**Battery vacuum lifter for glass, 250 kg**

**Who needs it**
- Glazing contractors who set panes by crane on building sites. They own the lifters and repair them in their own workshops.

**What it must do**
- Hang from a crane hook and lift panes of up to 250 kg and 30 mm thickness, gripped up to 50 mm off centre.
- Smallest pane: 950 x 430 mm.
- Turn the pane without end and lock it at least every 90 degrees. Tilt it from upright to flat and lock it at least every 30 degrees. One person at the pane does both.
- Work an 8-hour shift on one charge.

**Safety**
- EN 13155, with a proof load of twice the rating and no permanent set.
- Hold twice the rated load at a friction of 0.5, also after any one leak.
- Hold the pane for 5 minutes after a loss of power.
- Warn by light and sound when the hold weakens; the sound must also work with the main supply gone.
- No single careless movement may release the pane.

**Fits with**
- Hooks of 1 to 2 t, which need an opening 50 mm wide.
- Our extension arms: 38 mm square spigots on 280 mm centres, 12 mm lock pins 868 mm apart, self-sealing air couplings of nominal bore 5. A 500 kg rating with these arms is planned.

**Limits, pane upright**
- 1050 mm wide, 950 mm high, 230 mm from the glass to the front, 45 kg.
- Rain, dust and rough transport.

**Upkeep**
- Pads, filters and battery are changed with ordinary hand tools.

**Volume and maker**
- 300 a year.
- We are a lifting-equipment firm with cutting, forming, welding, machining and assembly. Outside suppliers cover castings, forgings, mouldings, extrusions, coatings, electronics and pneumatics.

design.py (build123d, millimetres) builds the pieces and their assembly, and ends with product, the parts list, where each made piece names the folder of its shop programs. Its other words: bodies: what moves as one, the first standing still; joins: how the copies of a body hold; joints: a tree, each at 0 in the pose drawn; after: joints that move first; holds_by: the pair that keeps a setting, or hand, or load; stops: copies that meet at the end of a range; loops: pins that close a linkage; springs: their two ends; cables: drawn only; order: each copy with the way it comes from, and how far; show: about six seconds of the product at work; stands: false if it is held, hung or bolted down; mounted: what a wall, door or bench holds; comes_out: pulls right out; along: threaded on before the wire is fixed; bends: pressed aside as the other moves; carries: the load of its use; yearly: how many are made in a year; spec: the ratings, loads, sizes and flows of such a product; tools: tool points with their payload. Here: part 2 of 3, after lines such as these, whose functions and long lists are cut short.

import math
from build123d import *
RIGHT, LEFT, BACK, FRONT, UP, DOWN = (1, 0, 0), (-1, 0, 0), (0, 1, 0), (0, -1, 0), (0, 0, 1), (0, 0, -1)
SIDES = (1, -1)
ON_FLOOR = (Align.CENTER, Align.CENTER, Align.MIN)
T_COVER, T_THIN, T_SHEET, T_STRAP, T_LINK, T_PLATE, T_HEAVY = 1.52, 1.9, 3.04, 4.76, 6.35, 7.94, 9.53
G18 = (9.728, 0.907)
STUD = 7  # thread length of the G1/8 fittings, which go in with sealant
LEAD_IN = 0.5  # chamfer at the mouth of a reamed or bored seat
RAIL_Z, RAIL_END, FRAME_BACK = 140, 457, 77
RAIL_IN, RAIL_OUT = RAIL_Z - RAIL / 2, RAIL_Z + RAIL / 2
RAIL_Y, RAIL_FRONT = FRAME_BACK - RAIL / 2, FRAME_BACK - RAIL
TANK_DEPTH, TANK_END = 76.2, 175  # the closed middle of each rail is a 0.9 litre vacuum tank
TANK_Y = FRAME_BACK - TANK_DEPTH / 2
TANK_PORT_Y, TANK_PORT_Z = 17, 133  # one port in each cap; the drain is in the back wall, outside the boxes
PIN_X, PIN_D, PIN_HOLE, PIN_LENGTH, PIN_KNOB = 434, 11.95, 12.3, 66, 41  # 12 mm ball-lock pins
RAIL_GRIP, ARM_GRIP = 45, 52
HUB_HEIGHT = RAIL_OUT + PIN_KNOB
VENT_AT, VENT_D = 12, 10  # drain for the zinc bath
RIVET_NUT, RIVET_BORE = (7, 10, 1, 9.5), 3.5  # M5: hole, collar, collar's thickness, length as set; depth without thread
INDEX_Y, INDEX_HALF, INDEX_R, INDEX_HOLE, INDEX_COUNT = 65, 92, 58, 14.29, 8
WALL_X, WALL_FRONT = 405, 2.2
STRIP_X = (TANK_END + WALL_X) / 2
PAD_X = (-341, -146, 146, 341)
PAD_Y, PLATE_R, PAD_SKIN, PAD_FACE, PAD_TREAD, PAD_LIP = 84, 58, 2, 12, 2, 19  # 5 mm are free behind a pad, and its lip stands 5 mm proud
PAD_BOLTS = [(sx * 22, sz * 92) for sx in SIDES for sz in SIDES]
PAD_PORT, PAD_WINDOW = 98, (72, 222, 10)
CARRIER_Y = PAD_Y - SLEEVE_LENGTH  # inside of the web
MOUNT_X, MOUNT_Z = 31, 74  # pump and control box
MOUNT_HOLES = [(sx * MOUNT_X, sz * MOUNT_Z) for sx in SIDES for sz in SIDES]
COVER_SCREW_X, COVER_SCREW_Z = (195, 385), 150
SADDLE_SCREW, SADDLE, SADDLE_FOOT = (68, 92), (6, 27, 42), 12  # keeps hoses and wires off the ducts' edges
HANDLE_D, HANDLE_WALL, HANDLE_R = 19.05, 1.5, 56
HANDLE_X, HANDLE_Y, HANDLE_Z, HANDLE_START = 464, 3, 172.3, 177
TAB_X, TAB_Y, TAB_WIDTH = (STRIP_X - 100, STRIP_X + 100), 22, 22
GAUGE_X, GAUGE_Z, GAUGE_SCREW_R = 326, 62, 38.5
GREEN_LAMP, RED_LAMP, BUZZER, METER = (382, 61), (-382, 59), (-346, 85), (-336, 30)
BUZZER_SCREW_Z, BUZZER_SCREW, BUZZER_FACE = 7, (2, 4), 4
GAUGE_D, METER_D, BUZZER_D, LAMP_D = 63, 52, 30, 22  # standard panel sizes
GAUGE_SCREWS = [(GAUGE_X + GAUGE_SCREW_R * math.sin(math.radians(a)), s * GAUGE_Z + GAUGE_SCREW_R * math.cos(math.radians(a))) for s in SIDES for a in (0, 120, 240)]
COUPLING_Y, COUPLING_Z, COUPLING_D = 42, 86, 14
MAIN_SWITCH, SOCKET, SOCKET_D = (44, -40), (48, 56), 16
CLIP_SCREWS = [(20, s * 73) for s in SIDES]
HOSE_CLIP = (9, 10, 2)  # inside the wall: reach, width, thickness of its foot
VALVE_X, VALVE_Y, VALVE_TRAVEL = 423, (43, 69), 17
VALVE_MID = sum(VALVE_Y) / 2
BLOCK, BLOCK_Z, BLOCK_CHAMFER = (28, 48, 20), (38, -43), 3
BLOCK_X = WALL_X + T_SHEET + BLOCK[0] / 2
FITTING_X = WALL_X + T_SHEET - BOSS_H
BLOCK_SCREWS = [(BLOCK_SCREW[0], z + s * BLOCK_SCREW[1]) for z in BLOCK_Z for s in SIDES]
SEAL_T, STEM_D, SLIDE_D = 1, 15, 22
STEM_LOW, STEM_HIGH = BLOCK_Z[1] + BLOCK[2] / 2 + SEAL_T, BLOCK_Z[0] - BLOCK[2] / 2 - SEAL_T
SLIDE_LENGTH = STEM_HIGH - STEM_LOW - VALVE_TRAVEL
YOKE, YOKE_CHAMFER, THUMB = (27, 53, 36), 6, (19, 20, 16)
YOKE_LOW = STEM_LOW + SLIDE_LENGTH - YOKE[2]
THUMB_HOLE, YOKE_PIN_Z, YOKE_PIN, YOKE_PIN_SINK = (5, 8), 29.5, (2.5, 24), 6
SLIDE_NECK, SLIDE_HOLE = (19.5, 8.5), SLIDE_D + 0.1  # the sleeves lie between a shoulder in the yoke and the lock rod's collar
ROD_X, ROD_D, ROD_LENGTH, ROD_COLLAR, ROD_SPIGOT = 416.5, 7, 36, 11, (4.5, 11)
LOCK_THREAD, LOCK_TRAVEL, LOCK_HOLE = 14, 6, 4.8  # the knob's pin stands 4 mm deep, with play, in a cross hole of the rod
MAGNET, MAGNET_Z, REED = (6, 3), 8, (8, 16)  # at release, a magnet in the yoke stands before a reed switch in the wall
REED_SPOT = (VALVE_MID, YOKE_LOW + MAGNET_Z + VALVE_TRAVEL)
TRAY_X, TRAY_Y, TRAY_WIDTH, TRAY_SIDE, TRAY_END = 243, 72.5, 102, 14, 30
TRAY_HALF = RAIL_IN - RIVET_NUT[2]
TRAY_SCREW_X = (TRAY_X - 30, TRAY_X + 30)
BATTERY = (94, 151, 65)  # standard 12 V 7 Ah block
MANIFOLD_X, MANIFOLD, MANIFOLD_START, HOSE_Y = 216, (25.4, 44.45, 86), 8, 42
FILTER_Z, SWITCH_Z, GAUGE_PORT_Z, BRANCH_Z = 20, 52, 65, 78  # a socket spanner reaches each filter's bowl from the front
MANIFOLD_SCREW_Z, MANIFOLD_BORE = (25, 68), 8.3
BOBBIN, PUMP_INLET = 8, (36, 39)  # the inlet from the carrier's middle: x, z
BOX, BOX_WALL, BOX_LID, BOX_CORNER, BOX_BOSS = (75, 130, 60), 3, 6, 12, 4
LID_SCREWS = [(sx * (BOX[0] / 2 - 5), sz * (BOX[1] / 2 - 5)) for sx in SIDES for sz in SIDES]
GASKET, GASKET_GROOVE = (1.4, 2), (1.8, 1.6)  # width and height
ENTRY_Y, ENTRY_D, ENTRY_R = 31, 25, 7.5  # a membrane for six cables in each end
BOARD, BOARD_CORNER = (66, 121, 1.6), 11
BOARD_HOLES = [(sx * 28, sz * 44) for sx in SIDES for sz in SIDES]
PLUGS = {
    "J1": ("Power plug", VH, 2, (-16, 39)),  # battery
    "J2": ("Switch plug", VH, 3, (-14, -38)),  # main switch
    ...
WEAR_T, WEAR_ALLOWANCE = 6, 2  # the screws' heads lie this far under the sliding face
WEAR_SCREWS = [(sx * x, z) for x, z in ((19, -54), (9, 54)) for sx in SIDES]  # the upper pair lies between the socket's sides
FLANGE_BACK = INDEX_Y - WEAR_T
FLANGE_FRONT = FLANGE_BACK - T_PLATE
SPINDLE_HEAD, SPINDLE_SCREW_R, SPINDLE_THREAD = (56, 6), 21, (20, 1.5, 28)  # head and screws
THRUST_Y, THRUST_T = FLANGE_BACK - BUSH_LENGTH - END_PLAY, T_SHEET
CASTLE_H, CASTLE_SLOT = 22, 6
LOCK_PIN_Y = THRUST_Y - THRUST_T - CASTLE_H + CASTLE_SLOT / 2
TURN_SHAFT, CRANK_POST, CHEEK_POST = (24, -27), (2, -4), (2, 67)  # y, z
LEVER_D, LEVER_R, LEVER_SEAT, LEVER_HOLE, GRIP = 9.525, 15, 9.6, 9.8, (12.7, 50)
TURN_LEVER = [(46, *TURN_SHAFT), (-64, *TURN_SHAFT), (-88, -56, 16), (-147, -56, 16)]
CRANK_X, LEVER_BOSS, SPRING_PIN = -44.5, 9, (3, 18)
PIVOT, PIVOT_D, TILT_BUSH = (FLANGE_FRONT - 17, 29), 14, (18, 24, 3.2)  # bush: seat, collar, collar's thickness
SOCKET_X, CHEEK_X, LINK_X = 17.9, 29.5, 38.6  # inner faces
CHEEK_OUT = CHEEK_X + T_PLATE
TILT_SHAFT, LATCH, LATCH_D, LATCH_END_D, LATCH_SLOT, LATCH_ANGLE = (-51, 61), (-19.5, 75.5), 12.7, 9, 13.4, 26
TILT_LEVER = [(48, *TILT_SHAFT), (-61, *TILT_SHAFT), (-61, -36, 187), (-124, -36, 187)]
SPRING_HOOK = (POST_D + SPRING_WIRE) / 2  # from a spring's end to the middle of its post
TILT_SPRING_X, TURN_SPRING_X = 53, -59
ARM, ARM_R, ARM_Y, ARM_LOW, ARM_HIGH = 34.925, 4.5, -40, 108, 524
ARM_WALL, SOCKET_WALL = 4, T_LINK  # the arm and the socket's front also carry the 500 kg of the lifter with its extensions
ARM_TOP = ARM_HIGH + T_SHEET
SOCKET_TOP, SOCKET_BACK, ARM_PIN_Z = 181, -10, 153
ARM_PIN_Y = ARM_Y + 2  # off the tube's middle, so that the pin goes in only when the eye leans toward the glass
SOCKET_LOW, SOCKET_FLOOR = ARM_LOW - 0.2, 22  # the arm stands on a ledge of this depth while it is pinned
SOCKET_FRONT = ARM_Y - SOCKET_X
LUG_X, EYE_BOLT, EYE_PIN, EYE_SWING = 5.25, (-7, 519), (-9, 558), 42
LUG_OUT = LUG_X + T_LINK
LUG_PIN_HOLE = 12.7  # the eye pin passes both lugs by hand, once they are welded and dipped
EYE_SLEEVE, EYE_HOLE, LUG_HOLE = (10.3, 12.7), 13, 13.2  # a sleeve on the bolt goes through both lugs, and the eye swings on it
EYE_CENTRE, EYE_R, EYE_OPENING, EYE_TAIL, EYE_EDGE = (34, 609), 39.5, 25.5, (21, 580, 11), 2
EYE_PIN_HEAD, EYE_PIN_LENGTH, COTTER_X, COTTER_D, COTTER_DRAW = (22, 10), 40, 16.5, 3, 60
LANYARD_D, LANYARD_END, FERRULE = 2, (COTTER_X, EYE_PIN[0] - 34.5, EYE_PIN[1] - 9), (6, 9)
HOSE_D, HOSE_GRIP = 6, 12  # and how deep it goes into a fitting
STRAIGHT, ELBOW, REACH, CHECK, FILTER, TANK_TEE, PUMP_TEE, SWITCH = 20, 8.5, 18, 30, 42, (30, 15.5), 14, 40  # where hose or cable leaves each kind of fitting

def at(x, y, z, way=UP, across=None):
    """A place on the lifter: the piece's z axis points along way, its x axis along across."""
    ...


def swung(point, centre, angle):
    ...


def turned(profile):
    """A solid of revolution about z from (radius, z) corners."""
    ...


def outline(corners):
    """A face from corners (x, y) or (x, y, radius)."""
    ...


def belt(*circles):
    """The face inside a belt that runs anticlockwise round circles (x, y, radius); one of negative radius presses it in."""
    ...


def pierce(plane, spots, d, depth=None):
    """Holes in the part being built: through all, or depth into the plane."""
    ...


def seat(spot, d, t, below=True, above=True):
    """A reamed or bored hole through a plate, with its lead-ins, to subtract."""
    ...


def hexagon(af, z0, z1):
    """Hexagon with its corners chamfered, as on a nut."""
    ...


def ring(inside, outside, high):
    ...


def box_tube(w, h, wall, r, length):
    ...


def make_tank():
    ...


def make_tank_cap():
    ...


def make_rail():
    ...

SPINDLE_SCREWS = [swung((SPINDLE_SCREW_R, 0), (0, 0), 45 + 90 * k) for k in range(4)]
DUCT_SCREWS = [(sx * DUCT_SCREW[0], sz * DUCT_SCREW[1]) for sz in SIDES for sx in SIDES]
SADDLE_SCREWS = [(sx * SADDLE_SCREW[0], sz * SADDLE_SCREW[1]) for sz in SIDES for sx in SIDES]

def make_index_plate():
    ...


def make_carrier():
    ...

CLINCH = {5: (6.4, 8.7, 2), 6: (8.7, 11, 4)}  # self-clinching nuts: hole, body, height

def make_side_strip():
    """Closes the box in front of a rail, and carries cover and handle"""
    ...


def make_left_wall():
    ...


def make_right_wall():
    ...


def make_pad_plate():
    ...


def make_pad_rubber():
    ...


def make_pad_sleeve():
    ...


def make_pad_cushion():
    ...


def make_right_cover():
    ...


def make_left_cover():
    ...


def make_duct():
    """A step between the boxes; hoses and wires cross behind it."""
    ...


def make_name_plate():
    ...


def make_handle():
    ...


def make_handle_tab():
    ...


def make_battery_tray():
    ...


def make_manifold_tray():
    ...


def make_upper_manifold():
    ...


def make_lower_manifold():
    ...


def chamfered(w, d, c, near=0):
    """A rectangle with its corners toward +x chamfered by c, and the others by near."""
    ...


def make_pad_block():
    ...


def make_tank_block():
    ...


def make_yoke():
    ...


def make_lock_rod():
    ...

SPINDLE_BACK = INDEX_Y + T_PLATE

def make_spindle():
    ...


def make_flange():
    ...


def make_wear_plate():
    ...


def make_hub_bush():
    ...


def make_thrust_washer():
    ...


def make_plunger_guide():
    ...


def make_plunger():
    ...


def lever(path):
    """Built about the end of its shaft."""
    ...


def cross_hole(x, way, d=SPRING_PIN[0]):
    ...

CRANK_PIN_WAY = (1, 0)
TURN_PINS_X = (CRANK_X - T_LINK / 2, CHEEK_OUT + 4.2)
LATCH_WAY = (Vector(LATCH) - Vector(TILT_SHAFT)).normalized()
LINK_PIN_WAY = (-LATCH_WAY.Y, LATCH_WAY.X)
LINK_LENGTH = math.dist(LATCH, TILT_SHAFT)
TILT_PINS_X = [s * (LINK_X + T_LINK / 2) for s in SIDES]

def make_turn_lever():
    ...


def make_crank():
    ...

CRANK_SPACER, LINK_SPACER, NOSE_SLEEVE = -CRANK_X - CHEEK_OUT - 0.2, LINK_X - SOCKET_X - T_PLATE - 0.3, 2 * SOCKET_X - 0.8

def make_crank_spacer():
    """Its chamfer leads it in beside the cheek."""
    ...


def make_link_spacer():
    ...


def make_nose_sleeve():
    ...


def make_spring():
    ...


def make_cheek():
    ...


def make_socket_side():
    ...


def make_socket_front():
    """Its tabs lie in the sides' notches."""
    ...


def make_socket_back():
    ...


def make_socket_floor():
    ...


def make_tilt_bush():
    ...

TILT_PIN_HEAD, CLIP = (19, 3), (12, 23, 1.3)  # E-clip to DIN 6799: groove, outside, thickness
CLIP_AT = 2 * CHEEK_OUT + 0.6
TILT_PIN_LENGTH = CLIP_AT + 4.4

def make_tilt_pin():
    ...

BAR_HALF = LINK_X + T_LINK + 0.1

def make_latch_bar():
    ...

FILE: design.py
def make_latch_link():
    with BuildPart() as part:
        extrude(belt((0, 0, LEVER_BOSS), (LINK_LENGTH, 0, LEVER_BOSS)), amount=T_LINK)
        add([seat((0, 0), LEVER_SEAT, T_LINK), seat((LINK_LENGTH, 0), LATCH_END_D, T_LINK)], mode=Mode.SUBTRACT)
        pierce(Plane.XZ, [(0, T_LINK / 2)], SPRING_PIN[0])
    return part.part


def make_tilt_lever():
    with BuildPart() as part:
        add(lever(TILT_LEVER))
        add([cross_hole(x - TILT_LEVER[0][0], LINK_PIN_WAY) for x in TILT_PINS_X], mode=Mode.SUBTRACT)
    return part.part


# ---------------------------------------------------------------- arm and eye


def make_arm():
    with BuildPart() as part:
        add(box_tube(ARM, ARM, ARM_WALL, ARM_R, ARM_HIGH - ARM_LOW))
        pierce(Plane.YZ, [(ARM_PIN_Y - ARM_Y, ARM_PIN_Z - ARM_LOW)], PIN_HOLE)
    return part.part


def make_arm_cap():
    with BuildPart() as part:
        with BuildSketch():
            RectangleRounded(ARM - ARM_WALL, ARM - ARM_WALL, ARM_R - ARM_WALL / 2)
        extrude(amount=T_SHEET)
        pierce(Plane.XY, [(0, 0)], VENT_D)
    return part.part


from_bolt = lambda p: (p[0] - EYE_BOLT[0], p[1] - EYE_BOLT[1], *p[2:])
EYE_PIN_SPOT = from_bolt(EYE_PIN)
ARM_CORNER = from_bolt((ARM_Y + ARM / 2, ARM_TOP))


def make_lug():
    """The second pin hole sets the eye in line with the arm, for panes that lie flat."""
    with BuildPart() as part:
        front, back = ARM_Y - ARM / 2, ARM_Y + ARM / 2
        corners = [(front, ARM_TOP), (back, ARM_TOP), (back, 499), (9, 508, 12), (9, 572, 17), (-30, 571, 22), (front, 544, 14)]
        extrude(outline([from_bolt(c) for c in corners]), amount=T_LINK)
        pierce(Plane.XY, [(0, 0)], LUG_HOLE)
        pierce(Plane.XY, [EYE_PIN_SPOT, swung(EYE_PIN_SPOT, (0, 0), EYE_SWING)], LUG_PIN_HOLE)
    return part.part


def eye_faces():
    """The eye's outline, relieved to swing past the arm's corner, and its opening for a 2 t hook."""
    corner = swung(ARM_CORNER, (0, 0), -EYE_SWING)
    relief = (corner[0] - 5, corner[1] + 2, -7)
    return belt((0, 0, 14), (*from_bolt(EYE_CENTRE), EYE_R), (*EYE_PIN_SPOT, 15), relief), belt((*from_bolt(EYE_CENTRE), EYE_OPENING), from_bolt(EYE_TAIL))


def make_eye():
    face, opening = eye_faces()
    with BuildPart() as part:
        extrude(face, amount=T_HEAVY)
        extrude(opening, amount=T_HEAVY, mode=Mode.SUBTRACT)
        fillet(part.faces().filter_by(Plane.XY).edges(), EYE_EDGE)
        pierce(Plane.XY, [(0, 0)], EYE_HOLE)
        pierce(Plane.XY, [EYE_PIN_SPOT], PIN_HOLE)
    return part.part


def make_eye_sleeve():
    i, r, length = EYE_SLEEVE[0] / 2, EYE_SLEEVE[1] / 2, 2 * LUG_OUT
    return turned([(i, 0), (r, 0), (r, length - LEAD_IN), (r - LEAD_IN, length), (i, length)])


EYE_PIN_GROOVE = (18, -6.1, -3.9)  # takes the lanyard: diameter, from, to


def make_eye_pin():
    head, high, r = EYE_PIN_HEAD[0] / 2, EYE_PIN_HEAD[1], PIN_D / 2
    neck, z0, z1 = EYE_PIN_GROOVE
    with BuildPart() as part:
        add(turned([(0, -high), (head - 1, -high), (head, 1 - high), (head, z0), (neck / 2, z0), (neck / 2, z1), (head, z1), (head, 0), (r, 0), (r, EYE_PIN_LENGTH - 1.5),
                    (r - 1.5, EYE_PIN_LENGTH), (0, EYE_PIN_LENGTH)]))
        pierce(Plane.YZ, [(0, COTTER_X + LUG_OUT)], COTTER_D + 0.3)
    return part.part


# ---------------------------------------------------------------- standard parts


def shank(d, length):
    tip = min(0.12 * d, 0.6)
    return [(0, -length), (d / 2 - tip, -length), (d / 2, tip - length), (d / 2, 0)]


def socket_screw(profile, key, depth):
    with BuildPart() as part:
        add(turned(profile))
        with BuildSketch(Plane.XY.offset(profile[-1][1])):
            RegularPolygon(key / 2, 6, major_radius=False)
        extrude(amount=-depth, mode=Mode.SUBTRACT)
    return part.part


def button_screw(d, length):
    head, high, key = {3: (5.7, 1.65, 2), 4: (7.6, 2.2, 2.5), 5: (9.5, 2.75, 3), 6: (10.5, 3.3, 4)}[d]
    with BuildPart() as part:
        with BuildSketch(Plane.XZ):
            with BuildLine():
                Polyline((0.24 * head, high), (0, high), *shank(d, length), (head / 2, 0), (head / 2, 0.15 * high))
                RadiusArc((head / 2, 0.15 * high), (0.24 * head, high), -0.55 * head)
            make_face()
        revolve(axis=Axis.Z)
        with BuildSketch(Plane.XY.offset(high)):
            RegularPolygon(key / 2, 6, major_radius=False)
        extrude(amount=-0.6 * high, mode=Mode.SUBTRACT)
    return part.part


def cap_screw_m5(length):
    return socket_screw(shank(5, length) + [(4.25, 0), (4.25, 4.5), (3.85, 5), (0, 5)], 4, 2.75)


def sunk_screw_m5(length):
    return socket_screw(shank(5, length)[:3] + [(2.5, -3.1), (5.6, 0), (0, 0)], 3, 2)


def hex_bolt(d, length, af, high):
    with BuildPart() as part:
        add([turned(shank(d, length) + [(0, 0)]), hexagon(af, 0, high)])
    return part.part


def nut(d, af, high, collar=0):
    with BuildPart() as part:
        add(hexagon(af, 0, high))
        if collar:
            add(turned([(0, high), (0.47 * af, high), (0.4 * af, high + collar), (0, high + collar)]))
        pierce(Plane.XY, [(0, 0)], d)
    return part.part


def clinch_nut(d):
    hole, body, high = CLINCH[d]
    return turned([(d / 2, -0.9), (hole / 2, -0.9), (hole / 2, 0), (body / 2, 0), (body / 2, high), (d / 2, high)])


def make_rivet_nut():
    hole, collar, t, length = RIVET_NUT
    return turned([(2.5, -length), (hole / 2 - 0.4, -length), (hole / 2, 0.4 - length), (hole / 2, 0), (collar / 2, 0), (collar / 2, t), (2.7, t), (2.7, -RIVET_BORE), (2.5, -RIVET_BORE)])


def dowel(d, length):
    return turned([(0, 0), (0.4 * d, 0), (d / 2, 0.1 * d), (d / 2, length - 0.1 * d), (0.4 * d, length), (0, length)])


def spring_pin(d, length):
    return turned([(0.3 * d, -length / 2), (0.43 * d, -length / 2), (d / 2, 0.6 - length / 2), (d / 2, length / 2 - 0.6), (0.43 * d, length / 2), (0.3 * d, length / 2)])


def make_e_clip():
    with BuildPart() as part:
        add(ring(*CLIP))
        Box(CLIP[1], 0.86 * CLIP[0], 3 * CLIP[2], align=(Align.MIN, Align.CENTER, Align.CENTER), mode=Mode.SUBTRACT)
    return part.part


def make_castle_nut():
    with BuildPart() as part:
        add([hexagon(30, 0, CASTLE_H - CASTLE_SLOT), turned([(0, 0), (14, 0), (14, CASTLE_H), (0, CASTLE_H)])])
        with BuildSketch(Plane.XY.offset(CASTLE_H)):
            for angle in (0, 60, 120):
                Rectangle(40, 4.5, rotation=angle)
        extrude(amount=-CASTLE_SLOT, mode=Mode.SUBTRACT)
        pierce(Plane.XY, [(0, 0)], SPINDLE_THREAD[0])
    return part.part


# ---------------------------------------------------------------- bought units


def ball_pin(grip):
    with BuildPart() as part:
        add(turned([(0, -PIN_LENGTH), (PIN_D / 2 - 1, -PIN_LENGTH), (PIN_D / 2, 1 - PIN_LENGTH), (PIN_D / 2, 0), (10, 0), (10, 5), (5.03, 5), (5.03, 28), (3.03, 28), (3.03, 36), (0, 36)]))
        with Locations(*[(s * 4.7, 0, -grip - 1.6) for s in SIDES]):
            Sphere(2)
    return part.part


def make_pin_knob():
    with BuildPart() as part:
        with BuildSketch(Plane.XZ):
            add(outline([(5, 5), (11.5, 5), (11.5, 28, 3), (21, 29, 1.8), (21, 33, 1.8), (7.5, 35), (7.5, 28), (5, 28)]))
        revolve(axis=Axis.Z)
    return part.part


def make_pin_button():
    with BuildPart() as part:
        with BuildSketch(Plane.XZ):
            add(outline([(0, 36), (3, 36), (3, 28), (7.4, 28), (7.4, PIN_KNOB, 2), (0, PIN_KNOB)]))
        revolve(axis=Axis.Z)
    return part.part


def make_cotter():
    """The straight leg goes through the pin; the waved one springs round it."""
    with BuildPart() as part:
        with BuildLine() as path:
            leg = Line((42, 0), (-24, 0))
            loop = JernArc(leg @ 1, leg % 1, 9, 215)
            Spline(loop @ 1, (-8, -5.8), (0, 0.25 - (PIN_D + COTTER_D) / 2), (8, -5.8), (26, -8), tangents=[loop % 1, RIGHT, RIGHT, RIGHT, (4, -1)])
        with BuildSketch(Plane(leg @ 0, z_dir=leg % 0)):
            Circle(COTTER_D / 2)
        sweep(path=path.wire())
    return part.part


def make_ferrule():
    return ring(LANYARD_D, *FERRULE)


def make_grip():
    r, inner = GRIP[0] / 2, 0.97 * LEVER_D / 2
    with BuildPart() as part:
        with BuildSketch(Plane.XZ):
            add(outline([(0, 0), (inner, 0), (inner, 2 - GRIP[1]), (r, 2 - GRIP[1]), (r, 2, 2.5), (0, 2)]))
        revolve(axis=Axis.Z)
    return part.part


def make_handle_plug():
    r, inner = HANDLE_D / 2, HANDLE_D / 2 - HANDLE_WALL + 0.25
    return turned([(0, 3), (r - 1.5, 3), (r, 2), (r, 0), (inner, 0), (inner, -11), (inner - 0.8, -12), (inner - 2, -12), (inner - 2, 0), (0, 0)])


def dial(d, z, ticks, sweep):
    with BuildPart() as part:
        add(turned([(0, z), (d / 2, z), (d / 2, z + 0.8), (0, z + 0.8)]))
        with BuildSketch(Plane.XY.offset(z + 0.8)):
            for k in range(ticks):
                long = 6 if k % 4 == 0 else 3.5
                with PolarLocations(d / 2 - 2.5 - long / 2, 1, 90 + sweep * (k / (ticks - 1) - 0.5)):
                    Rectangle(long, 0.7)
        extrude(amount=-0.3, mode=Mode.SUBTRACT)
        add(disc(2, z, z + 2))
    return part.part


def pointer(z, length, angle):
    with BuildPart() as part:
        with BuildSketch(Plane.XY.offset(z)):
            add(outline([swung(p, (0, 0), angle) for p in ((-9, -1.8), (length, -0.4), (length, 0.4), (-9, 1.8))]))
            Circle(3)
            Circle(1, mode=Mode.SUBTRACT)
        extrude(amount=1)
    return part.part


def disc(d, z0, z1):
    return turned([(0, z0), (d / 2, z0), (d / 2, z1), (0, z1)])


GAUGE_STEM = 28


def make_gauge():
    with BuildPart() as part:
        add(turned([(2, -GAUGE_STEM - STUD), (G18[0] / 2, -GAUGE_STEM - STUD), (G18[0] / 2, -GAUGE_STEM), (7, -GAUGE_STEM), (7, -24), (GAUGE_D / 2 - 2, -24), (GAUGE_D / 2, -22), (GAUGE_D / 2, 0),
                    (34.5, 0), (34.5, 4), (33, 6.5), (30.5, 7.5), (29, 7), (29, 1.5), (0, 1.5), (0, -25), (2, -25)]))
        with BuildSketch():
            for angle in (90, 210, 330):
                add(belt((*swung((GAUGE_SCREW_R, 0), (0, 0), angle), 3.8), (*swung((24, 0), (0, 0), angle), 10)))
        extrude(amount=1.2)
        pierce(Plane.XY, [swung((GAUGE_SCREW_R, 0), (0, 0), angle) for angle in (90, 210, 330)], 3.4)
    return part.part


def make_meter():
    return turned([(0, -38), (METER_D / 2 - 2, -38), (METER_D / 2, -36), (METER_D / 2, 0), (29, 0), (29, 3), (27, 5.5), (24, 5.5), (23.5, 5), (23.5, 0.5), (0, 0.5)])


def make_buzzer():
    with BuildPart() as part:
        add(turned([(0, -26), (BUZZER_D / 2, -26), (BUZZER_D / 2, 0), (19.5, 0), (19.5, 4), (18, 5.5), (16.5, 5.5), (16, BUZZER_FACE), (0, BUZZER_FACE)]))
        pierce(Plane.XY.offset(BUZZER_FACE), [(0, s * BUZZER_SCREW_Z) for s in SIDES], BUZZER_SCREW[0], BUZZER_SCREW[1] + 2)
    return part.part


def make_buzzer_screw():
    with BuildPart() as part:
        add(turned(shank(*BUZZER_SCREW) + [(1.75, 0), (1.75, 1.2), (0, 1.2)]))
        fillet(part.edges().sort_by(Axis.Z)[-1], 0.9)
        with BuildSketch(Plane.XY.offset(1.2)):
            for angle in (0, 90):
                Rectangle(2, 0.5, rotation=angle)
        extrude(amount=-0.7, mode=Mode.SUBTRACT)
    return part.part


def make_lamp():
    return turned([(0, -28), (LAMP_D / 2, -28), (LAMP_D / 2, 0), (14, 0), (14, 1.5), (12, 3.5), (9.5, 3.5), (9.5, 1), (0, 1)])


def lens(d, high):
    with BuildPart() as part:
        with BuildSketch(Plane.XZ):
            add(outline([(0, 1), (d / 2, 1), (d / 2, high, 2), (0, high)]))
        revolve(axis=Axis.Z)
    return part.part


def make_main_switch():
    return turned([(0, -19), (LAMP_D / 2, -19), (LAMP_D / 2, 0), (21, 0), (21, 5), (3, 5), (3, -4), (0, -4)])


def make_switch_knob():
    with BuildPart() as part:
        add(turned([(0, -4), (2.95, -4), (2.95, 5.2), (20.5, 5.2), (20, 12), (18, 14), (0, 14)]))
        with BuildSketch(Plane.XY.offset(14)):
            SlotOverall(35, 10, rotation=90)
        extrude(amount=6, taper=8)
    return part.part


def make_charge_socket():
    return turned([(0, -19), (SOCKET_D / 2, -19), (SOCKET_D / 2, 0), (13, 0), (13, 2), (10, 3), (10, 6), (9, 7), (0, 7)])


def make_coupling():
    """Socket of a nominal bore 5 quick coupling; it seals itself when no extension is plugged in."""
    with BuildPart() as part:
        add([hexagon(17, 0, 5), turned([(0, -19), (5.5, -19), (5.5, -12), (COUPLING_D / 2, -12), (COUPLING_D / 2, 0), (6, 0), (6, 10), (7.5, 11), (7.5, 25), (6.5, 27), (0, 27)])])
        add([disc(9.5, 14, 27), disc(4, -19, 8)], mode=Mode.SUBTRACT)
    return part.part


def fitting(high, outlets=(), body=11, female=False):
    """Push-in fitting, G1/8 to 6 mm hose: straight, or with swivel outlets at that height."""
    top = high + 5.3 if outlets else high
    with BuildPart() as part:
        add([hexagon(13, 0, 8 if female else 3), disc(body, 0, top)])
        add(disc(G18[0], 0, STUD + 1) if female else disc(G18[0], -STUD, 0), mode=Mode.SUBTRACT if female else Mode.ADD)
        for s in outlets:
            add(Plane((0, 0, high), z_dir=(s, 0, 0)) * disc(10, 0, REACH))
        add(disc(4.5, -STUD, high + 2.5), mode=Mode.SUBTRACT)
        add([Plane((0, 0, high), z_dir=(s, 0, 0)) * disc(4, 0, REACH) for s in outlets] or disc(HOSE_D, high - HOSE_GRIP, high), mode=Mode.SUBTRACT)
    return part.part


def make_tank_tee():
    """Straight on to the valve; the swivel branch comes from the pump. Its hexagon stands clear of the rail's weld."""
    branch = Plane((0, 0, TANK_TEE[1]), z_dir=RIGHT)
    with BuildPart() as part:
        add([disc(G18[0], -STUD, 0), hexagon(13, 0, 8), disc(11, 0, TANK_TEE[0]), branch * disc(10, 0, REACH)])
        add([disc(4.5, -STUD, TANK_TEE[0]), branch * disc(4, 0, REACH)], mode=Mode.SUBTRACT)
    return part.part


def make_pump_tee():
    run = Plane((0, 0, ELBOW), z_dir=RIGHT)
    with BuildPart() as part:
        Box(2 * PUMP_TEE, 15, ELBOW + 7.5, align=ON_FLOOR)
        add(disc(G18[0], -STUD, 0))
        add([disc(4.5, -STUD, ELBOW), run * disc(4.5, -PUMP_TEE, PUMP_TEE)], mode=Mode.SUBTRACT)
        add([run * disc(G18[0], z, z + STUD + 1) for z in (-PUMP_TEE, PUMP_TEE - STUD - 1)], mode=Mode.SUBTRACT)
    return part.part


def make_pad_tee():
    """Its stem is pushed into the pad's straight fitting, whose collet grips it as it would a hose."""
    high = PAD_Y - STRAIGHT - HOSE_Y
    run = Plane((0, 0, high), z_dir=RIGHT)
    with BuildPart() as part:
        add([disc(HOSE_D, -HOSE_GRIP, high), disc(9, high - 12, high), run * disc(10, -REACH, REACH)])
        add([disc(4, -HOSE_GRIP, high), run * disc(4.2, -REACH, REACH)], mode=Mode.SUBTRACT)
    return part.part


def make_hose_clip():
    reach, width, foot = HOSE_CLIP
    r = HOSE_D / 2 + 1
    with BuildPart() as part:
        with BuildSketch(Plane.XZ):
            add(outline([(-5, 0), (reach, 0), (reach, foot), (-5, foot)]))
            with Locations((reach, r)):
                Circle(r)
                Circle(HOSE_D / 2, mode=Mode.SUBTRACT)
        extrude(amount=width / 2, both=True)
        pierce(Plane.XY, [(0, 0)], 4.3)
    return part.part


def make_filter():
    with BuildPart() as part:
        add(fitting(FILTER))
        with Locations((0, 0, 17)):
            Box(22, 21, 22)
        add(Plane((0, 0, 17), z_dir=RIGHT) * turned([(0, 0), (9.5, 0), (9.5, 32), (7, 35), (0, 35)]))
        add(Plane((0, 0, 17), (0, 0, 1), RIGHT) * hexagon(19.5, 11, 22))
        add(disc(4.5, -STUD, FILTER), mode=Mode.SUBTRACT)
    return part.part


def make_vacuum_switch():
    with BuildPart() as part:
        add([disc(G18[0], -STUD, 0), hexagon(14, 0, 10), turned([(0, 10), (6.9, 10), (6.9, SWITCH - 7), (4, SWITCH - 5), (3, SWITCH), (0, SWITCH)])])
        add(disc(3, -STUD, 4), mode=Mode.SUBTRACT)
    return part.part


def make_drain_plug():
    return socket_screw([(0, -STUD), (G18[0] / 2, -STUD), (G18[0] / 2, 0), (7, 0), (7, 3), (0, 3)], 5, 4)


STEM_PORTS = (12, 33)  # pad side and tank side, from the stem's lower end


def make_valve_stem():
    """3/2 hand slide valve: down, the sleeve's recess joins both ports; up, it shuts the tank's and bares the pads' to the air."""
    length = STEM_HIGH - STEM_LOW
    with BuildPart() as part:
        add(disc(STEM_D, 0, length))
        add([disc(G18[0], 0, 8), disc(G18[0], length - 8, length), disc(5, 0, STEM_PORTS[0] + 3), disc(5, STEM_PORTS[1] - 3, length)], mode=Mode.SUBTRACT)
        pierce(Plane.YZ, [(0, z) for z in STEM_PORTS], 4)
    return part.part


def make_valve_sleeve():
    i, r, (neck, step) = STEM_D / 2 + 0.02, SLIDE_D / 2 - 0.02, SLIDE_NECK
    low, high = STEM_PORTS[0] - 3, STEM_PORTS[1] + 3
    return turned([(i, 0), (neck / 2, 0), (neck / 2, step), (r, step), (r, SLIDE_LENGTH), (i, SLIDE_LENGTH), (i, high), (i + 1, high), (i + 1, low), (i, low)])


BANJO_LENGTH = BLOCK[2] + 2 * SEAL_T + 6.5


def make_banjo_bolt():
    r, mid = G18[0] / 2, -SEAL_T - BLOCK[2] / 2
    with BuildPart() as part:
        add([hexagon(15, 0, 6), turned([(2.5, -BANJO_LENGTH), (r, -BANJO_LENGTH), (r, mid - 5), (3.8, mid - 4), (3.8, mid + 4), (r, mid + 5), (r, 0), (0, 0), (0, mid + 4), (2.5, mid + 4)])])
        pierce(Plane.YZ, [(0, mid)], 4)
    return part.part


KNOB_REACH = LOCK_THREAD + LOCK_TRAVEL


def make_lock_body():
    with BuildPart() as part:
        add([disc(8, -LOCK_THREAD, 0), hexagon(11, 0, 6)])
        pierce(Plane.XY, [(0, 0)], 4.05)
    return part.part


def make_lock_knob():
    with BuildPart() as part:
        with BuildSketch(Plane.XZ):
            add(outline([(0, -KNOB_REACH), (1.7, -KNOB_REACH), (2, 0.3 - KNOB_REACH), (2, 6), (6, 6), (6, 17, 2), (10.5, 19, 1), (10.5, 24, 2), (0, 25)]))
        revolve(axis=Axis.Z)
    return part.part


def make_magnet():
    r, h = MAGNET[0] / 2, MAGNET[1]
    return turned([(0, 0), (r - 0.15, 0), (r, 0.2), (r, h - 0.2), (r - 0.15, h), (0, h)])


def make_reed_switch():
    return turned([(0, -REED[1]), (REED[0] / 2, -REED[1]), (REED[0] / 2, 0), (6, 0), (6, 0.8), (0, 0.8)])


PUMP_FOOT, PUMP_AXIS, PUMP_HEAD = 2.5, 27.5, (14, 33)


def make_pump():
    """Stands on its foot plate; the motor lies along y."""
    x, y = PUMP_INLET
    inlet = Plane((x, y, CARRIER_Y - BOBBIN - TANK_PORT_Y), z_dir=LEFT)
    with BuildPart() as part:
        with BuildSketch():
            RectangleRounded(2 * MOUNT_X + 8, 2 * MOUNT_Z + 12, 4)
        extrude(amount=PUMP_FOOT)
        pierce(Plane.XY, MOUNT_HOLES, 3.4)
        with BuildSketch(Plane.XY.offset(PUMP_FOOT)):  # crankcase
            with Locations((-9, y)):
                RectangleRounded(46, 52, 6)
        extrude(amount=51)
        add(Plane((-9, y, PUMP_AXIS), z_dir=FRONT) * turned([(0, 0), (22, 0), (22, 98), (19, 102), (7, 102), (7, 105), (0, 105)]))  # motor
        with BuildSketch(Plane.YZ.offset(PUMP_HEAD[0])):  # head
            with Locations((y, PUMP_AXIS + 1)):
                Circle(25)
                with GridLocations(42, 42, 2, 2):
                    Circle(5.5)
        extrude(amount=PUMP_HEAD[1] - PUMP_HEAD[0])
        add(inlet * disc(16, 0, x - PUMP_HEAD[1]))
        with BuildSketch(Plane.YZ.offset(PUMP_HEAD[1])):  # head screws
            with Locations((y, PUMP_AXIS + 1)):
                with GridLocations(42, 42, 2, 2):
                    Circle(3.5)
        extrude(amount=2.5)
        add(Plane((25, y, PUMP_AXIS), z_dir=FRONT) * turned([(0, 0), (6, 0), (6, 42), (4, 45), (0, 45)]))  # exhaust silencer
        add(inlet * disc(G18[0], 0, STUD + 2), mode=Mode.SUBTRACT)
    return part.part


MOUNT_THREAD = 5


def make_pump_mount():
    with BuildPart() as part:
        add([disc(10, 0, BOBBIN), disc(3, -MOUNT_THREAD, 0)])
        add(disc(3, BOBBIN - MOUNT_THREAD, BOBBIN), mode=Mode.SUBTRACT)
    return part.part


BOX_RIM, BOARD_SEAT, INSERT = BOX[2] - BOX_LID, BOX_WALL + BOX_BOSS, (5.5, 9)  # depth of the threads for board and lid
ENTRY_HOLES = [swung((ENTRY_R, 0), (0, 0), 60 * k) for k in range(6)]


def box_room(grown=0):
    """The box's inside; the lid's screws stand in the corners, outside the gasket."""
    corner = BOX_CORNER + grown * (2 - math.sqrt(2))
    return outline(chamfered(*[size + 2 * (grown - BOX_WALL) for size in BOX[:2]], corner, corner))


def box_band(width):
    return box_room((BOX_WALL + width) / 2) - box_room((BOX_WALL - width) / 2)


def make_control_box():
    with BuildPart() as part:
        with BuildSketch():
            RectangleRounded(2 * MOUNT_X + 8, 2 * MOUNT_Z + 12, 4)
        extrude(amount=BOX_WALL)
        with BuildSketch(Plane.XY.offset(1)):
            RectangleRounded(*BOX[:2], 3)
        extrude(amount=BOX_RIM - 1)
        extrude(Plane.XY.offset(BOX_WALL) * box_room(), amount=BOX_RIM, mode=Mode.SUBTRACT)
        with BuildSketch():
            with Locations(*BOARD_HOLES):
                Circle(3.5)
        extrude(amount=BOARD_SEAT)
        pierce(Plane.XY, MOUNT_HOLES, 3.4)
        pierce(Plane.XY.offset(BOARD_SEAT), BOARD_HOLES, 3, INSERT[0])
        pierce(Plane.XY.offset(BOX_RIM), LID_SCREWS, 4, INSERT[1])
        pierce(Plane.XZ, [(0, CARRIER_Y - ENTRY_Y)], ENTRY_D)
    return part.part


def make_box_lid():
    with BuildPart() as part:
        with BuildSketch():
            RectangleRounded(*BOX[:2], 3)
        extrude(amount=BOX_LID)
        extrude(box_room(), amount=BOX_LID - BOX_WALL, mode=Mode.SUBTRACT)
        extrude(box_band(GASKET_GROOVE[0]), amount=GASKET_GROOVE[1], mode=Mode.SUBTRACT)
        pierce(Plane.XY, LID_SCREWS, 4.4)
    return part.part


def make_box_gasket():
    with BuildPart() as part:
        extrude(box_band(GASKET[0]), amount=GASKET[1])
    return part.part


def make_cable_entry():
    """Its lip snaps behind the wall; the cables stretch its holes."""
    r = ENTRY_D / 2
    with BuildPart() as part:
        add(turned([(0, -BOX_WALL - 2), (r - 0.5, -BOX_WALL - 2), (r + 0.7, -BOX_WALL), (r, -BOX_WALL), (r, 0), (r + 3, 0), (r + 3, 2), (r + 1, 4), (0, 4)]))
        pierce(Plane.XY, ENTRY_HOLES, 3.2)
    return part.part


def make_saddle():
    """Hoses and wires are pushed in through the slit in its bow."""
    w, across, high = SADDLE
    with BuildPart() as part:
        with BuildSketch(Plane.YZ.offset(SADDLE_FOOT)):
            with Locations((0, high / 2)):
                RectangleRounded(across, high, 3)
                RectangleRounded(across - 3, high - 3, 1.5, mode=Mode.SUBTRACT)
            with Locations((0, high)):
                Rectangle(1, 4, mode=Mode.SUBTRACT)
        extrude(amount=w / 2, both=True)
        with BuildSketch():
            SlotCenterPoint((SADDLE_FOOT / 4, 0), (0, 0), SADDLE_FOOT + 2)
        extrude(amount=2)
        pierce(Plane.XY, [(0, 0)], 5.3)
    return part.part


def board_plug(series, poles):
    pitch, ends, d, high = series
    w = poles * pitch + ends
    with BuildPart() as part:
        Box(w, d, high, align=ON_FLOOR)
        with Locations((0, d / 2, 0.3 * high)):  # its key and latch
            Box(0.4 * w, 2, 0.6 * high, align=ON_FLOOR)
    return part.part


TERMINAL, TERMINALS = (6, 10, 6.3), [(BATTERY[0] / 2, 62, z) for z in (22, 50)]


def make_battery():
    with BuildPart() as part:
        Box(*BATTERY, align=ON_FLOOR)
        fillet(part.edges().filter_by(Axis.X), 2)
        with Locations(*TERMINALS):
            Box(*TERMINAL, align=(Align.MIN, Align.CENTER, Align.CENTER))
    return part.part


# ---------------------------------------------------------------- places

CORNERS = [(sx, sz) for sz in SIDES for sx in SIDES]
PAD_PLACES = [at(x, PAD_Y, 0, BACK, RIGHT if abs(x) == PAD_X[3] else LEFT) for x in PAD_X]  # outer pads have their port on top
PAD_BOLT_SPOTS = [(x + dx, z) for x in PAD_X for dx, z in PAD_BOLTS]
COVER_SCREWS = [(sx * x, sz * COVER_SCREW_Z) for sx, sz in CORNERS for x in COVER_SCREW_X]
TAB_SPOTS = [(sx * x, sz) for sx in SIDES for sz in SIDES for x in TAB_X]
WALL_OUT = WALL_X + T_SHEET
MANIFOLD_RIGHT, MANIFOLD_LEFT, MANIFOLD_END = MANIFOLD_X + MANIFOLD[0] / 2, MANIFOLD_X - MANIFOLD[0] / 2, MANIFOLD_START + MANIFOLD[2]
MANIFOLD_FRONT = TRAY_Y - MANIFOLD[1]
PUMP_X, BOARD_X, PUMP_Y, BOARD_Y = PAD_X[2], PAD_X[1], CARRIER_Y - BOBBIN, CARRIER_Y - BOARD_SEAT
SUCTION_X, RIM_Y = TANK_END + TANK_TEE[1], CARRIER_Y - BOX_RIM
# Elbows on the valve's blocks: y, z, and the way of the outlet in degrees from the front upward
BLOCK_ELBOWS = [(VALVE_Y[0], BLOCK_Z[0], 30), (VALVE_Y[1], BLOCK_Z[0], -60), (VALVE_Y[1], BLOCK_Z[1], 60)]
LANYARD_WAY = Vector(-1, -9, -3).normalized()  # from the cotter's loop
POSTS = [(BAR_HALF, 1, LATCH), (TILT_PIN_LENGTH - CHEEK_OUT, 1, PIVOT), (CRANK_X - T_LINK, -1, CRANK_POST), (-CHEEK_OUT, -1, CHEEK_POST)]  # face, side, (y, z)

def spring_place(x, start, end):
    way = (Vector(end) - Vector(start)).normalized()
    return at(x, start[0] - way.X * SPRING_HOOK, start[1] - way.Y * SPRING_HOOK, (0, way.X, way.Y), (0, -way.Y, way.X))


def outlet_way(angle):
    return (0, -math.cos(math.radians(angle)), math.sin(math.radians(angle)))


def plug_place(reference):
    x, z = PLUGS[reference][3]
    return at(BOARD_X + x, BOARD_Y - BOARD[2], z, FRONT)


if __name__ == "__main__":
    tank, tank_cap, rail, carrier, strip = make_tank(), make_tank_cap(), make_rail(), make_carrier(), make_side_strip()
    pad_plate, pad_rubber, sleeve, cushion = make_pad_plate(), make_pad_rubber(), make_pad_sleeve(), make_pad_cushion()
    duct, handle, tab, plug, grip = make_duct(), make_handle(), make_handle_tab(), make_handle_plug(), make_grip()
    cheek, side, tilt_bush, link, link_spacer, lug, spring = make_cheek(), make_socket_side(), make_tilt_bush(), make_latch_link(), make_link_spacer(), make_lug(), make_spring()
    rail_pin, knob, button = ball_pin(RAIL_GRIP), make_pin_knob(), make_pin_button()
    gauge, gauge_dial, gauge_pointer, gauge_glass = make_gauge(), dial(58, 1.5, 21, 270), pointer(2.3, 23, -45), disc(58, 5, 6.5)
    lamp, coupling, air_filter, vacuum_switch, drain_plug = make_lamp(), make_coupling(), make_filter(), make_vacuum_switch(), make_drain_plug()
    straight, elbow, pad_tee, tank_tee = fitting(STRAIGHT), fitting(ELBOW, [1]), make_pad_tee(), make_tank_tee()
    check_valve, gauge_elbow = fitting(CHECK, body=12.5), fitting(HOSE_Y - GAUGE_STEM, [1], female=True)
    stem, valve_sleeve, banjo, seal = make_valve_stem(), make_valve_sleeve(), make_banjo_bolt(), ring(10, 17, SEAL_T)
    plugs = {name: board_plug(series, poles) for name, series, poles, _ in PLUGS.values()}
    bobbin, entry, hose_clip, buzzer_screw = make_pump_mount(), make_cable_entry(), make_hose_clip(), make_buzzer_screw()
    rivet_nut, saddle = make_rivet_nut(), make_saddle()
    m3x6, m3x8, m4x8, m5x8, m5x12, m6x12 = button_screw(3, 6), button_screw(3, 8), button_screw(4, 8), button_screw(5, 8), button_screw(5, 12), button_screw(6, 12)
    m4x12, nut4, nut5 = button_screw(4, 12), nut(4, 7, 3.2, 1.8), nut(5, 8, 4.7, 1.5)
    pad_bolt, wear_screw, post, lever_pin = hex_bolt(8, 25, 13, 5.3), sunk_screw_m5(20), cap_screw_m5(25), spring_pin(*SPRING_PIN)
    washer4, washer5, washer6, washer8, washer10 = ring(4.3, 9, 0.8), ring(5.3, 10, 1), ring(6.4, 12, 1.6), ring(8.4, 16, 1.6), ring(10.5, 20, 2)
    nut3, post_nut, clinch5, clinch6, panel_nut, coupling_nut = nut(3, 5.5, 2.4, 1.6), nut(5, 8, 2.5), clinch_nut(5), clinch_nut(6), nut(LAMP_D, 27, 4), nut(COUPLING_D, 17, 4)
    knob_places = [at(sx * PIN_X, RAIL_Y, sz * RAIL_OUT, (0, 0, sz)) for sx, sz in CORNERS]
    arm_pin_place = at(SOCKET_X + T_PLATE, ARM_PIN_Y, ARM_PIN_Z, RIGHT)
    gauge_places = [at(GAUGE_X, 0, s * GAUGE_Z, FRONT) for s in SIDES]
    meter_place = at(METER[0], 0, METER[1], FRONT)
    lamp_places = [at(x, 0, z, FRONT) for x, z in (GREEN_LAMP, RED_LAMP)]

    assembly = Compound(children=[
        at(-T_HEAVY / 2, *EYE_BOLT, RIGHT) * make_eye(),  # Eye-1
        at(-LUG_OUT, *EYE_BOLT, RIGHT) * make_eye_sleeve(),  # Eye sleeve-1
        at(0, ARM_Y, ARM_LOW) * make_arm(),  # Arm-1
        at(0, ARM_Y, ARM_HIGH) * make_arm_cap(),  # Arm cap-1
        *[at(x, *EYE_BOLT, RIGHT) * lug for x in (LUG_X, -LUG_OUT)],  # Lug
        at(-LUG_OUT - 2, *EYE_BOLT, LEFT) * hex_bolt(10, 45, 16, 6.4),  # Eye bolt-1
        *[at(s * LUG_OUT, *EYE_BOLT, (s, 0, 0)) * washer10 for s in SIDES],  # Washer M10
        at(LUG_OUT + 2, *EYE_BOLT, RIGHT) * nut(10, 16, 8.4, 3),  # Eye nut-1
        at(-LUG_OUT, *EYE_PIN, RIGHT) * make_eye_pin(),  # Eye pin-1
        at(LUG_OUT, *EYE_PIN, RIGHT) * ring(13, 24, 2.5),  # Washer M12-1
        at(COTTER_X, *EYE_PIN, RIGHT) * make_cotter(),  # Spring cotter-1
        Location(Plane(Vector(0, 0, HUB_HEIGHT) + LANYARD_END + LANYARD_WAY * 4, z_dir=LANYARD_WAY)) * make_ferrule(),  # Lanyard ferrule-1
        *[at(x, 0, 0, RIGHT) * side for x in (SOCKET_X, -SOCKET_X - T_PLATE)],  # Socket side
        at(0, SOCKET_FRONT, SOCKET_LOW, FRONT) * make_socket_front(),  # Socket front-1
        at(0, ARM_Y + SOCKET_X + T_STRAP, SOCKET_LOW, FRONT) * make_socket_back(),  # Socket back-1
        at(0, ARM_Y + SOCKET_X + T_STRAP, SOCKET_LOW, DOWN) * make_socket_floor(),  # Socket floor-1
        *[at(s * (SOCKET_X + 0.3), *PIVOT, (s, 0, 0)) * tilt_bush for s in SIDES],  # Tilt bush
        arm_pin_place * ball_pin(ARM_GRIP),  # Arm pin-1
        arm_pin_place * knob,  # Arm pin knob-1
        arm_pin_place * button,  # Arm pin button-1

        at(*TILT_LEVER[0]) * make_tilt_lever(),  # Tilt lever-1
        *[at(x, *TILT_SHAFT, RIGHT, (0, LATCH_WAY.X, LATCH_WAY.Y)) * link for x in (LINK_X, -LINK_X - T_LINK)],  # Latch link
        at(0, *LATCH, RIGHT) * make_latch_bar(),  # Latch bar-1
        *[at(s * (SOCKET_X + T_PLATE + 0.15), *TILT_SHAFT, (s, 0, 0)) * link_spacer for s in SIDES],  # Link spacer
        at(-NOSE_SLEEVE / 2, *TILT_SHAFT, RIGHT) * make_nose_sleeve(),  # Nose sleeve-1
        *[at(x, *TILT_SHAFT, (0, *LINK_PIN_WAY)) * lever_pin for x in TILT_PINS_X],  # Lever pin
        *[at(x, *TURN_SHAFT, (0, *CRANK_PIN_WAY)) * lever_pin for x in TURN_PINS_X],  # Lever pin
        *[at(*path[-1], LEFT) * grip for path in (TILT_LEVER, TURN_LEVER)],  # Grip
        *[at(x + s * out, *spot, (s, 0, 0)) * post for (x, s, spot), out in zip(POSTS, (13.5, 16, 25 - T_LINK))],  # Spring post
        at(-CHEEK_X - 35, *CHEEK_POST, LEFT) * cap_screw_m5(35),  # Cheek post-1
        *[at(x, *spot, (s, 0, 0)) * post_nut for x, s, spot in POSTS],  # Post nut
        spring_place(TILT_SPRING_X, PIVOT, LATCH) * spring,  # Latch spring-1
        spring_place(TURN_SPRING_X, CHEEK_POST, CRANK_POST) * spring,  # Latch spring-2

        at(0, FLANGE_BACK, 0, FRONT) * make_flange(),  # Flange-1
        *[at(x, 0, 0, RIGHT) * cheek for x in (CHEEK_X, -CHEEK_OUT)],  # Cheek
        at(-CHEEK_OUT, *PIVOT, RIGHT) * make_tilt_pin(),  # Tilt pin-1
        at(CLIP_AT - CHEEK_OUT, *PIVOT, RIGHT) * make_e_clip(),  # Tilt clip-1
        at(0, FLANGE_BACK - 0.3, 0, FRONT) * make_hub_bush(),  # Hub bush-1
        at(0, INDEX_Y, 0, FRONT) * make_wear_plate(),  # Wear plate-1
        *[at(x, INDEX_Y - WEAR_ALLOWANCE, z, BACK) * wear_screw for x, z in WEAR_SCREWS],  # Wear screw
        *[at(x, FLANGE_FRONT, z, FRONT) * nut5 for x, z in WEAR_SCREWS],  # Wear nut
        at(-INDEX_R, FLANGE_BACK, 0, FRONT, UP) * make_plunger_guide(),  # Plunger guide-1
        at(-INDEX_R, INDEX_Y, 0, FRONT) * make_plunger(),  # Plunger-1
        at(CRANK_X - 0.3, TURN_SHAFT[0], 0, LEFT) * dowel(5, 20),  # Plunger pin-1
        at(*TURN_LEVER[0]) * make_turn_lever(),  # Turn lever-1
        at(CRANK_X - T_LINK, *TURN_SHAFT, RIGHT) * make_crank(),  # Crank-1
        at(CRANK_X + 0.1, *TURN_SHAFT, RIGHT) * make_crank_spacer(),  # Crank spacer-1
        at(CHEEK_OUT + 0.1, *TURN_SHAFT, RIGHT) * washer10,  # Washer M10-3

        at(0, SPINDLE_BACK, 0, FRONT) * make_spindle(),  # Spindle-1
        *[at(x, SPINDLE_BACK + SPINDLE_HEAD[1], z, BACK) * m6x12 for x, z in SPINDLE_SCREWS],  # Spindle screw
        at(0, THRUST_Y, 0, FRONT) * make_thrust_washer(),  # Thrust washer-1
        at(0, THRUST_Y - THRUST_T, 0, FRONT, UP) * make_castle_nut(),  # Castle nut-1
        at(0, LOCK_PIN_Y, 0) * spring_pin(4, 28),  # Nut pin-1
        at(0, SPINDLE_BACK, 0, FRONT) * make_index_plate(),  # Index plate-1
        *[at(T_LINK - TANK_END, TANK_Y, s * RAIL_Z, RIGHT) * tank for s in SIDES],  # Tank
        *[at(sx * (TANK_END - T_LINK / 2) - sz * T_LINK / 2, TANK_Y, sz * RAIL_Z, (sz, 0, 0)) * tank_cap for sx, sz in CORNERS],  # Tank cap
        *[at(sx * TANK_END, RAIL_Y, sz * RAIL_Z, (sx, 0, 0), (0, sx * sz, 0)) * rail for sx, sz in CORNERS],  # Rail
        *[at(x, CARRIER_Y + T_SHEET, 0, FRONT) * carrier for x in PAD_X],  # Carrier
        *[at(sx * STRIP_X, T_COVER, sz * RAIL_OUT, BACK, (sz, 0, 0)) * strip for sx, sz in CORNERS],  # Side strip
        at(WALL_X, 0, 0, RIGHT) * make_right_wall(),  # Right wall-1
        at(-WALL_OUT, 0, 0, RIGHT) * make_left_wall(),  # Left wall-1
        at(0, FRAME_BACK - TANK_DEPTH, RAIL_Z, FRONT) * make_name_plate(),  # Name plate-1
        *[place * rail_pin for place in knob_places],  # Rail pin
        *[place * knob for place in knob_places],  # Rail pin knob
        *[place * button for place in knob_places],  # Rail pin button

        *[place * pad_plate for place in PAD_PLACES],  # Pad plate
        *[place * pad_rubber for place in PAD_PLACES],  # Pad rubber
        *[at(x, PAD_Y, z, FRONT) * sleeve for x, z in PAD_BOLT_SPOTS],  # Pad sleeve
        *[at(x, PAD_Y, z, FRONT) * cushion for x, z in PAD_BOLT_SPOTS],  # Pad cushion
        *[at(x, CARRIER_Y, z, FRONT) * washer8 for x, z in PAD_BOLT_SPOTS],  # Pad washer
        *[at(x, CARRIER_Y - 1.6, z, FRONT) * pad_bolt for x, z in PAD_BOLT_SPOTS],  # Pad bolt

        at(0, 0, 0, BACK, RIGHT) * make_right_cover(),  # Right cover-1
        at(0, 0, 0, BACK, LEFT) * make_left_cover(),  # Left cover-1
        *[at(x, T_COVER + T_THIN, z, BACK) * clinch6 for x, z in COVER_SCREWS],  # Cover nut
        *[at(x, 0, z, FRONT) * washer6 for x, z in COVER_SCREWS],  # Cover washer
        *[at(x, -1.6, z, FRONT) * m6x12 for x, z in COVER_SCREWS],  # Cover screw
        *[at(0, 0, 0, (0, 0, s), (s, 0, 0)) * duct for s in SIDES],  # Duct
        *[at(x, INDEX_Y - T_COVER, z, FRONT) * washer5 for x, z in DUCT_SCREWS],  # Duct washer
        *[at(x, INDEX_Y - T_COVER - 1, z, FRONT) * m5x8 for x, z in DUCT_SCREWS],  # Duct screw
        *[at(x, INDEX_Y, z, FRONT, RIGHT if x > 0 else LEFT) * saddle for x, z in SADDLE_SCREWS],  # Cable saddle
        *[at(x, INDEX_Y - 2, z, FRONT) * m5x8 for x, z in SADDLE_SCREWS],  # Saddle screw
        *[at(s * HANDLE_START, HANDLE_Y, 0, FRONT, (s, 0, 0)) * handle for s in SIDES],  # Handle
        *[at(x, TAB_Y, s * RAIL_OUT, (0, 0, s), (s, 0, 0)) * tab for x, s in TAB_SPOTS],  # Handle tab
        *[at(x, TAB_Y, s * (RAIL_OUT - T_THIN), (0, 0, -s)) * clinch6 for x, s in TAB_SPOTS],  # Handle nut
        *[at(x, TAB_Y, s * (RAIL_OUT + T_SHEET), (0, 0, s)) * m6x12 for x, s in TAB_SPOTS],  # Handle screw
        *[at(sx * HANDLE_START, HANDLE_Y, sz * HANDLE_Z, (-sx, 0, 0)) * plug for sx, sz in CORNERS],  # Handle plug

        *[place * gauge for place in gauge_places],  # Gauge
        *[place * gauge_dial for place in gauge_places],  # Gauge dial
        *[place * gauge_pointer for place in gauge_places],  # Gauge pointer
        *[place * gauge_glass for place in gauge_places],  # Gauge glass
        *[at(x, -1.2, z, FRONT) * m3x8 for x, z in GAUGE_SCREWS],  # Gauge screw
        *[at(x, T_COVER, z, BACK) * nut3 for x, z in GAUGE_SCREWS],  # Gauge nut
        *[at(GAUGE_X, GAUGE_STEM, s * GAUGE_Z, BACK, RIGHT) * gauge_elbow for s in SIDES],  # Gauge elbow
        meter_place * make_meter(),  # Voltmeter-1
        meter_place * dial(47, 0.5, 9, 100),  # Voltmeter dial-1
        meter_place * pointer(1.3, 18, 140),  # Voltmeter pointer-1
        meter_place * disc(47, 3.5, 5),  # Voltmeter glass-1
        at(METER[0], T_COVER, METER[1], BACK) * ring(METER_D, 60, 8),  # Voltmeter ring-1
        at(BUZZER[0], 0, BUZZER[1], FRONT) * make_buzzer(),  # Buzzer-1
        *[at(BUZZER[0], -BUZZER_FACE, BUZZER[1] + s * BUZZER_SCREW_Z, FRONT) * buzzer_screw for s in SIDES],  # Buzzer screw
        at(BUZZER[0], T_COVER, BUZZER[1], BACK) * ring(BUZZER_D, 38, 6),  # Buzzer ring-1
        lamp_places[0] * lamp,  # Green lamp-1
        lamp_places[0] * lens(19, 4.5),  # Green lens-1
        lamp_places[1] * lamp,  # Red lamp-1
        lamp_places[1] * lens(16, 7),  # Red lens-1
        *[at(x, T_COVER, z, BACK) * panel_nut for x, z in (GREEN_LAMP, RED_LAMP)],  # Panel nut
        at(-WALL_X, *MAIN_SWITCH, RIGHT) * panel_nut,  # Panel nut-3
        at(-WALL_OUT, *MAIN_SWITCH, LEFT) * make_main_switch(),  # Main switch-1
        at(-WALL_OUT, *MAIN_SWITCH, LEFT) * make_switch_knob(),  # Switch knob-1
        at(-WALL_OUT, *SOCKET, LEFT) * make_charge_socket(),  # Charge socket-1
        at(-WALL_X, *SOCKET, RIGHT) * nut(SOCKET_D, 19, 4),  # Socket nut-1
        *[at(sx * WALL_OUT, COUPLING_Y, sz * COUPLING_Z, (sx, 0, 0)) * coupling for sx, sz in CORNERS],  # Coupling
        *[at(sx * WALL_X, COUPLING_Y, sz * COUPLING_Z, (-sx, 0, 0)) * coupling_nut for sx, sz in CORNERS],  # Coupling nut
        *[at(WALL_X, y, z, LEFT, FRONT) * hose_clip for y, z in CLIP_SCREWS],  # Hose clip
        *[at(WALL_OUT, y, z, RIGHT) * m4x12 for y, z in CLIP_SCREWS],  # Clip screw
        *[at(WALL_X - HOSE_CLIP[2], y, z, LEFT, UP) * nut4 for y, z in CLIP_SCREWS],  # Clip nut
        at(WALL_OUT, *REED_SPOT, RIGHT) * make_reed_switch(),  # Reed switch-1
        at(WALL_X, *REED_SPOT, LEFT) * nut(REED[0], 13, 4),  # Reed nut-1

        at(BLOCK_X, VALVE_MID, BLOCK_Z[0]) * make_tank_block(),  # Tank block-1
        at(BLOCK_X, VALVE_MID, BLOCK_Z[1]) * make_pad_block(),  # Pad block-1
        *[at(WALL_X, y, z, LEFT) * washer4 for y, z in BLOCK_SCREWS],  # Block washer
        *[at(WALL_X - 0.8, y, z, LEFT) * m4x8 for y, z in BLOCK_SCREWS],  # Block screw
        *[at(VALVE_X, y, STEM_LOW) * stem for y in VALVE_Y],  # Valve stem
        *[at(VALVE_X, y, STEM_LOW) * valve_sleeve for y in VALVE_Y],  # Valve sleeve
        *[at(VALVE_X, y, z + s * BLOCK[2] / 2, (0, 0, s)) * seal for z in BLOCK_Z for s in SIDES for y in VALVE_Y],  # Seal ring
        *[at(VALVE_X, y, z + s * (BLOCK[2] / 2 + SEAL_T), (0, 0, s)) * banjo for z, s in zip(BLOCK_Z, SIDES) for y in VALVE_Y],  # Banjo bolt
        at(VALVE_X, VALVE_MID, YOKE_LOW) * make_yoke(),  # Yoke-1
        at(VALVE_X - 1, VALVE_MID, YOKE_LOW + YOKE_PIN_Z, RIGHT) * spring_pin(*YOKE_PIN),  # Yoke pin-1
        at(VALVE_X - YOKE[0] / 2, VALVE_MID, YOKE_LOW + MAGNET_Z, RIGHT) * make_magnet(),  # Magnet-1
        at(ROD_X, VALVE_MID, YOKE_LOW + YOKE[2]) * make_lock_rod(),  # Lock rod-1
        at(BLOCK_X + BLOCK[0] / 2, VALVE_MID, BLOCK_Z[0], RIGHT) * make_lock_body(),  # Lock body-1
        at(BLOCK_X + BLOCK[0] / 2, VALVE_MID, BLOCK_Z[0], RIGHT) * make_lock_knob(),  # Lock knob-1
        at(FITTING_X, VALVE_Y[0], BLOCK_Z[1], LEFT) * straight,  # Straight fitting-1
        *[at(FITTING_X, y, z, LEFT, outlet_way(angle)) * elbow for y, z, angle in BLOCK_ELBOWS],  # Elbow fitting

        at(TRAY_X, TRAY_Y + T_THIN, 0, FRONT) * make_manifold_tray(),  # Manifold tray-1
        at(-TRAY_X, TRAY_Y + T_THIN, 0, FRONT) * make_battery_tray(),  # Battery tray-1
        *[at(sx * x, RAIL_Y, sz * RAIL_IN, (0, 0, -sz)) * rivet_nut for sx, sz in CORNERS for x in TRAY_SCREW_X],  # Tray nut
        *[at(sx * x, RAIL_Y, sz * (TRAY_HALF - T_THIN), (0, 0, -sz)) * m5x12 for sx, sz in CORNERS for x in TRAY_SCREW_X],  # Tray screw
        at(MANIFOLD_X, TRAY_Y, MANIFOLD_START) * make_upper_manifold(),  # Upper manifold-1
        at(MANIFOLD_X, TRAY_Y, -MANIFOLD_START, DOWN, LEFT) * make_lower_manifold(),  # Lower manifold-1
        *[at(MANIFOLD_X, TRAY_Y + T_THIN, s * z, BACK) * m5x12 for s in SIDES for z in MANIFOLD_SCREW_Z],  # Manifold screw
        *[at(MANIFOLD_RIGHT, HOSE_Y, s * FILTER_Z, RIGHT, FRONT) * air_filter for s in SIDES],  # Filter
        *[at(MANIFOLD_RIGHT, HOSE_Y, s * SWITCH_Z, RIGHT, FRONT) * vacuum_switch for s in SIDES],  # Vacuum switch
        *[at(x, HOSE_Y, s * BRANCH_Z, way) * straight for s in SIDES for x, way in ((MANIFOLD_RIGHT, RIGHT), (MANIFOLD_LEFT, LEFT))],  # Straight fitting
        *[at(MANIFOLD_X, HOSE_Y, s * MANIFOLD_END, (0, 0, s), (s, 0, 0)) * elbow for s in SIDES],  # Elbow fitting
        *[at(MANIFOLD_X, MANIFOLD_FRONT, s * GAUGE_PORT_Z, FRONT) * elbow for s in SIDES],  # Elbow fitting
        *[at(x, PAD_Y, s * PAD_PORT, FRONT) * straight for x, s in zip(PAD_X, (1, -1, -1, 1))],  # Straight fitting
        *[at(x, PAD_Y - STRAIGHT, s * PAD_PORT, FRONT) * pad_tee for x, s in zip(PAD_X, SIDES)],  # Pad tee
        *[at(TANK_END, TANK_PORT_Y, s * TANK_PORT_Z, RIGHT, (0, 0, -s)) * tank_tee for s in SIDES],  # Tank tee
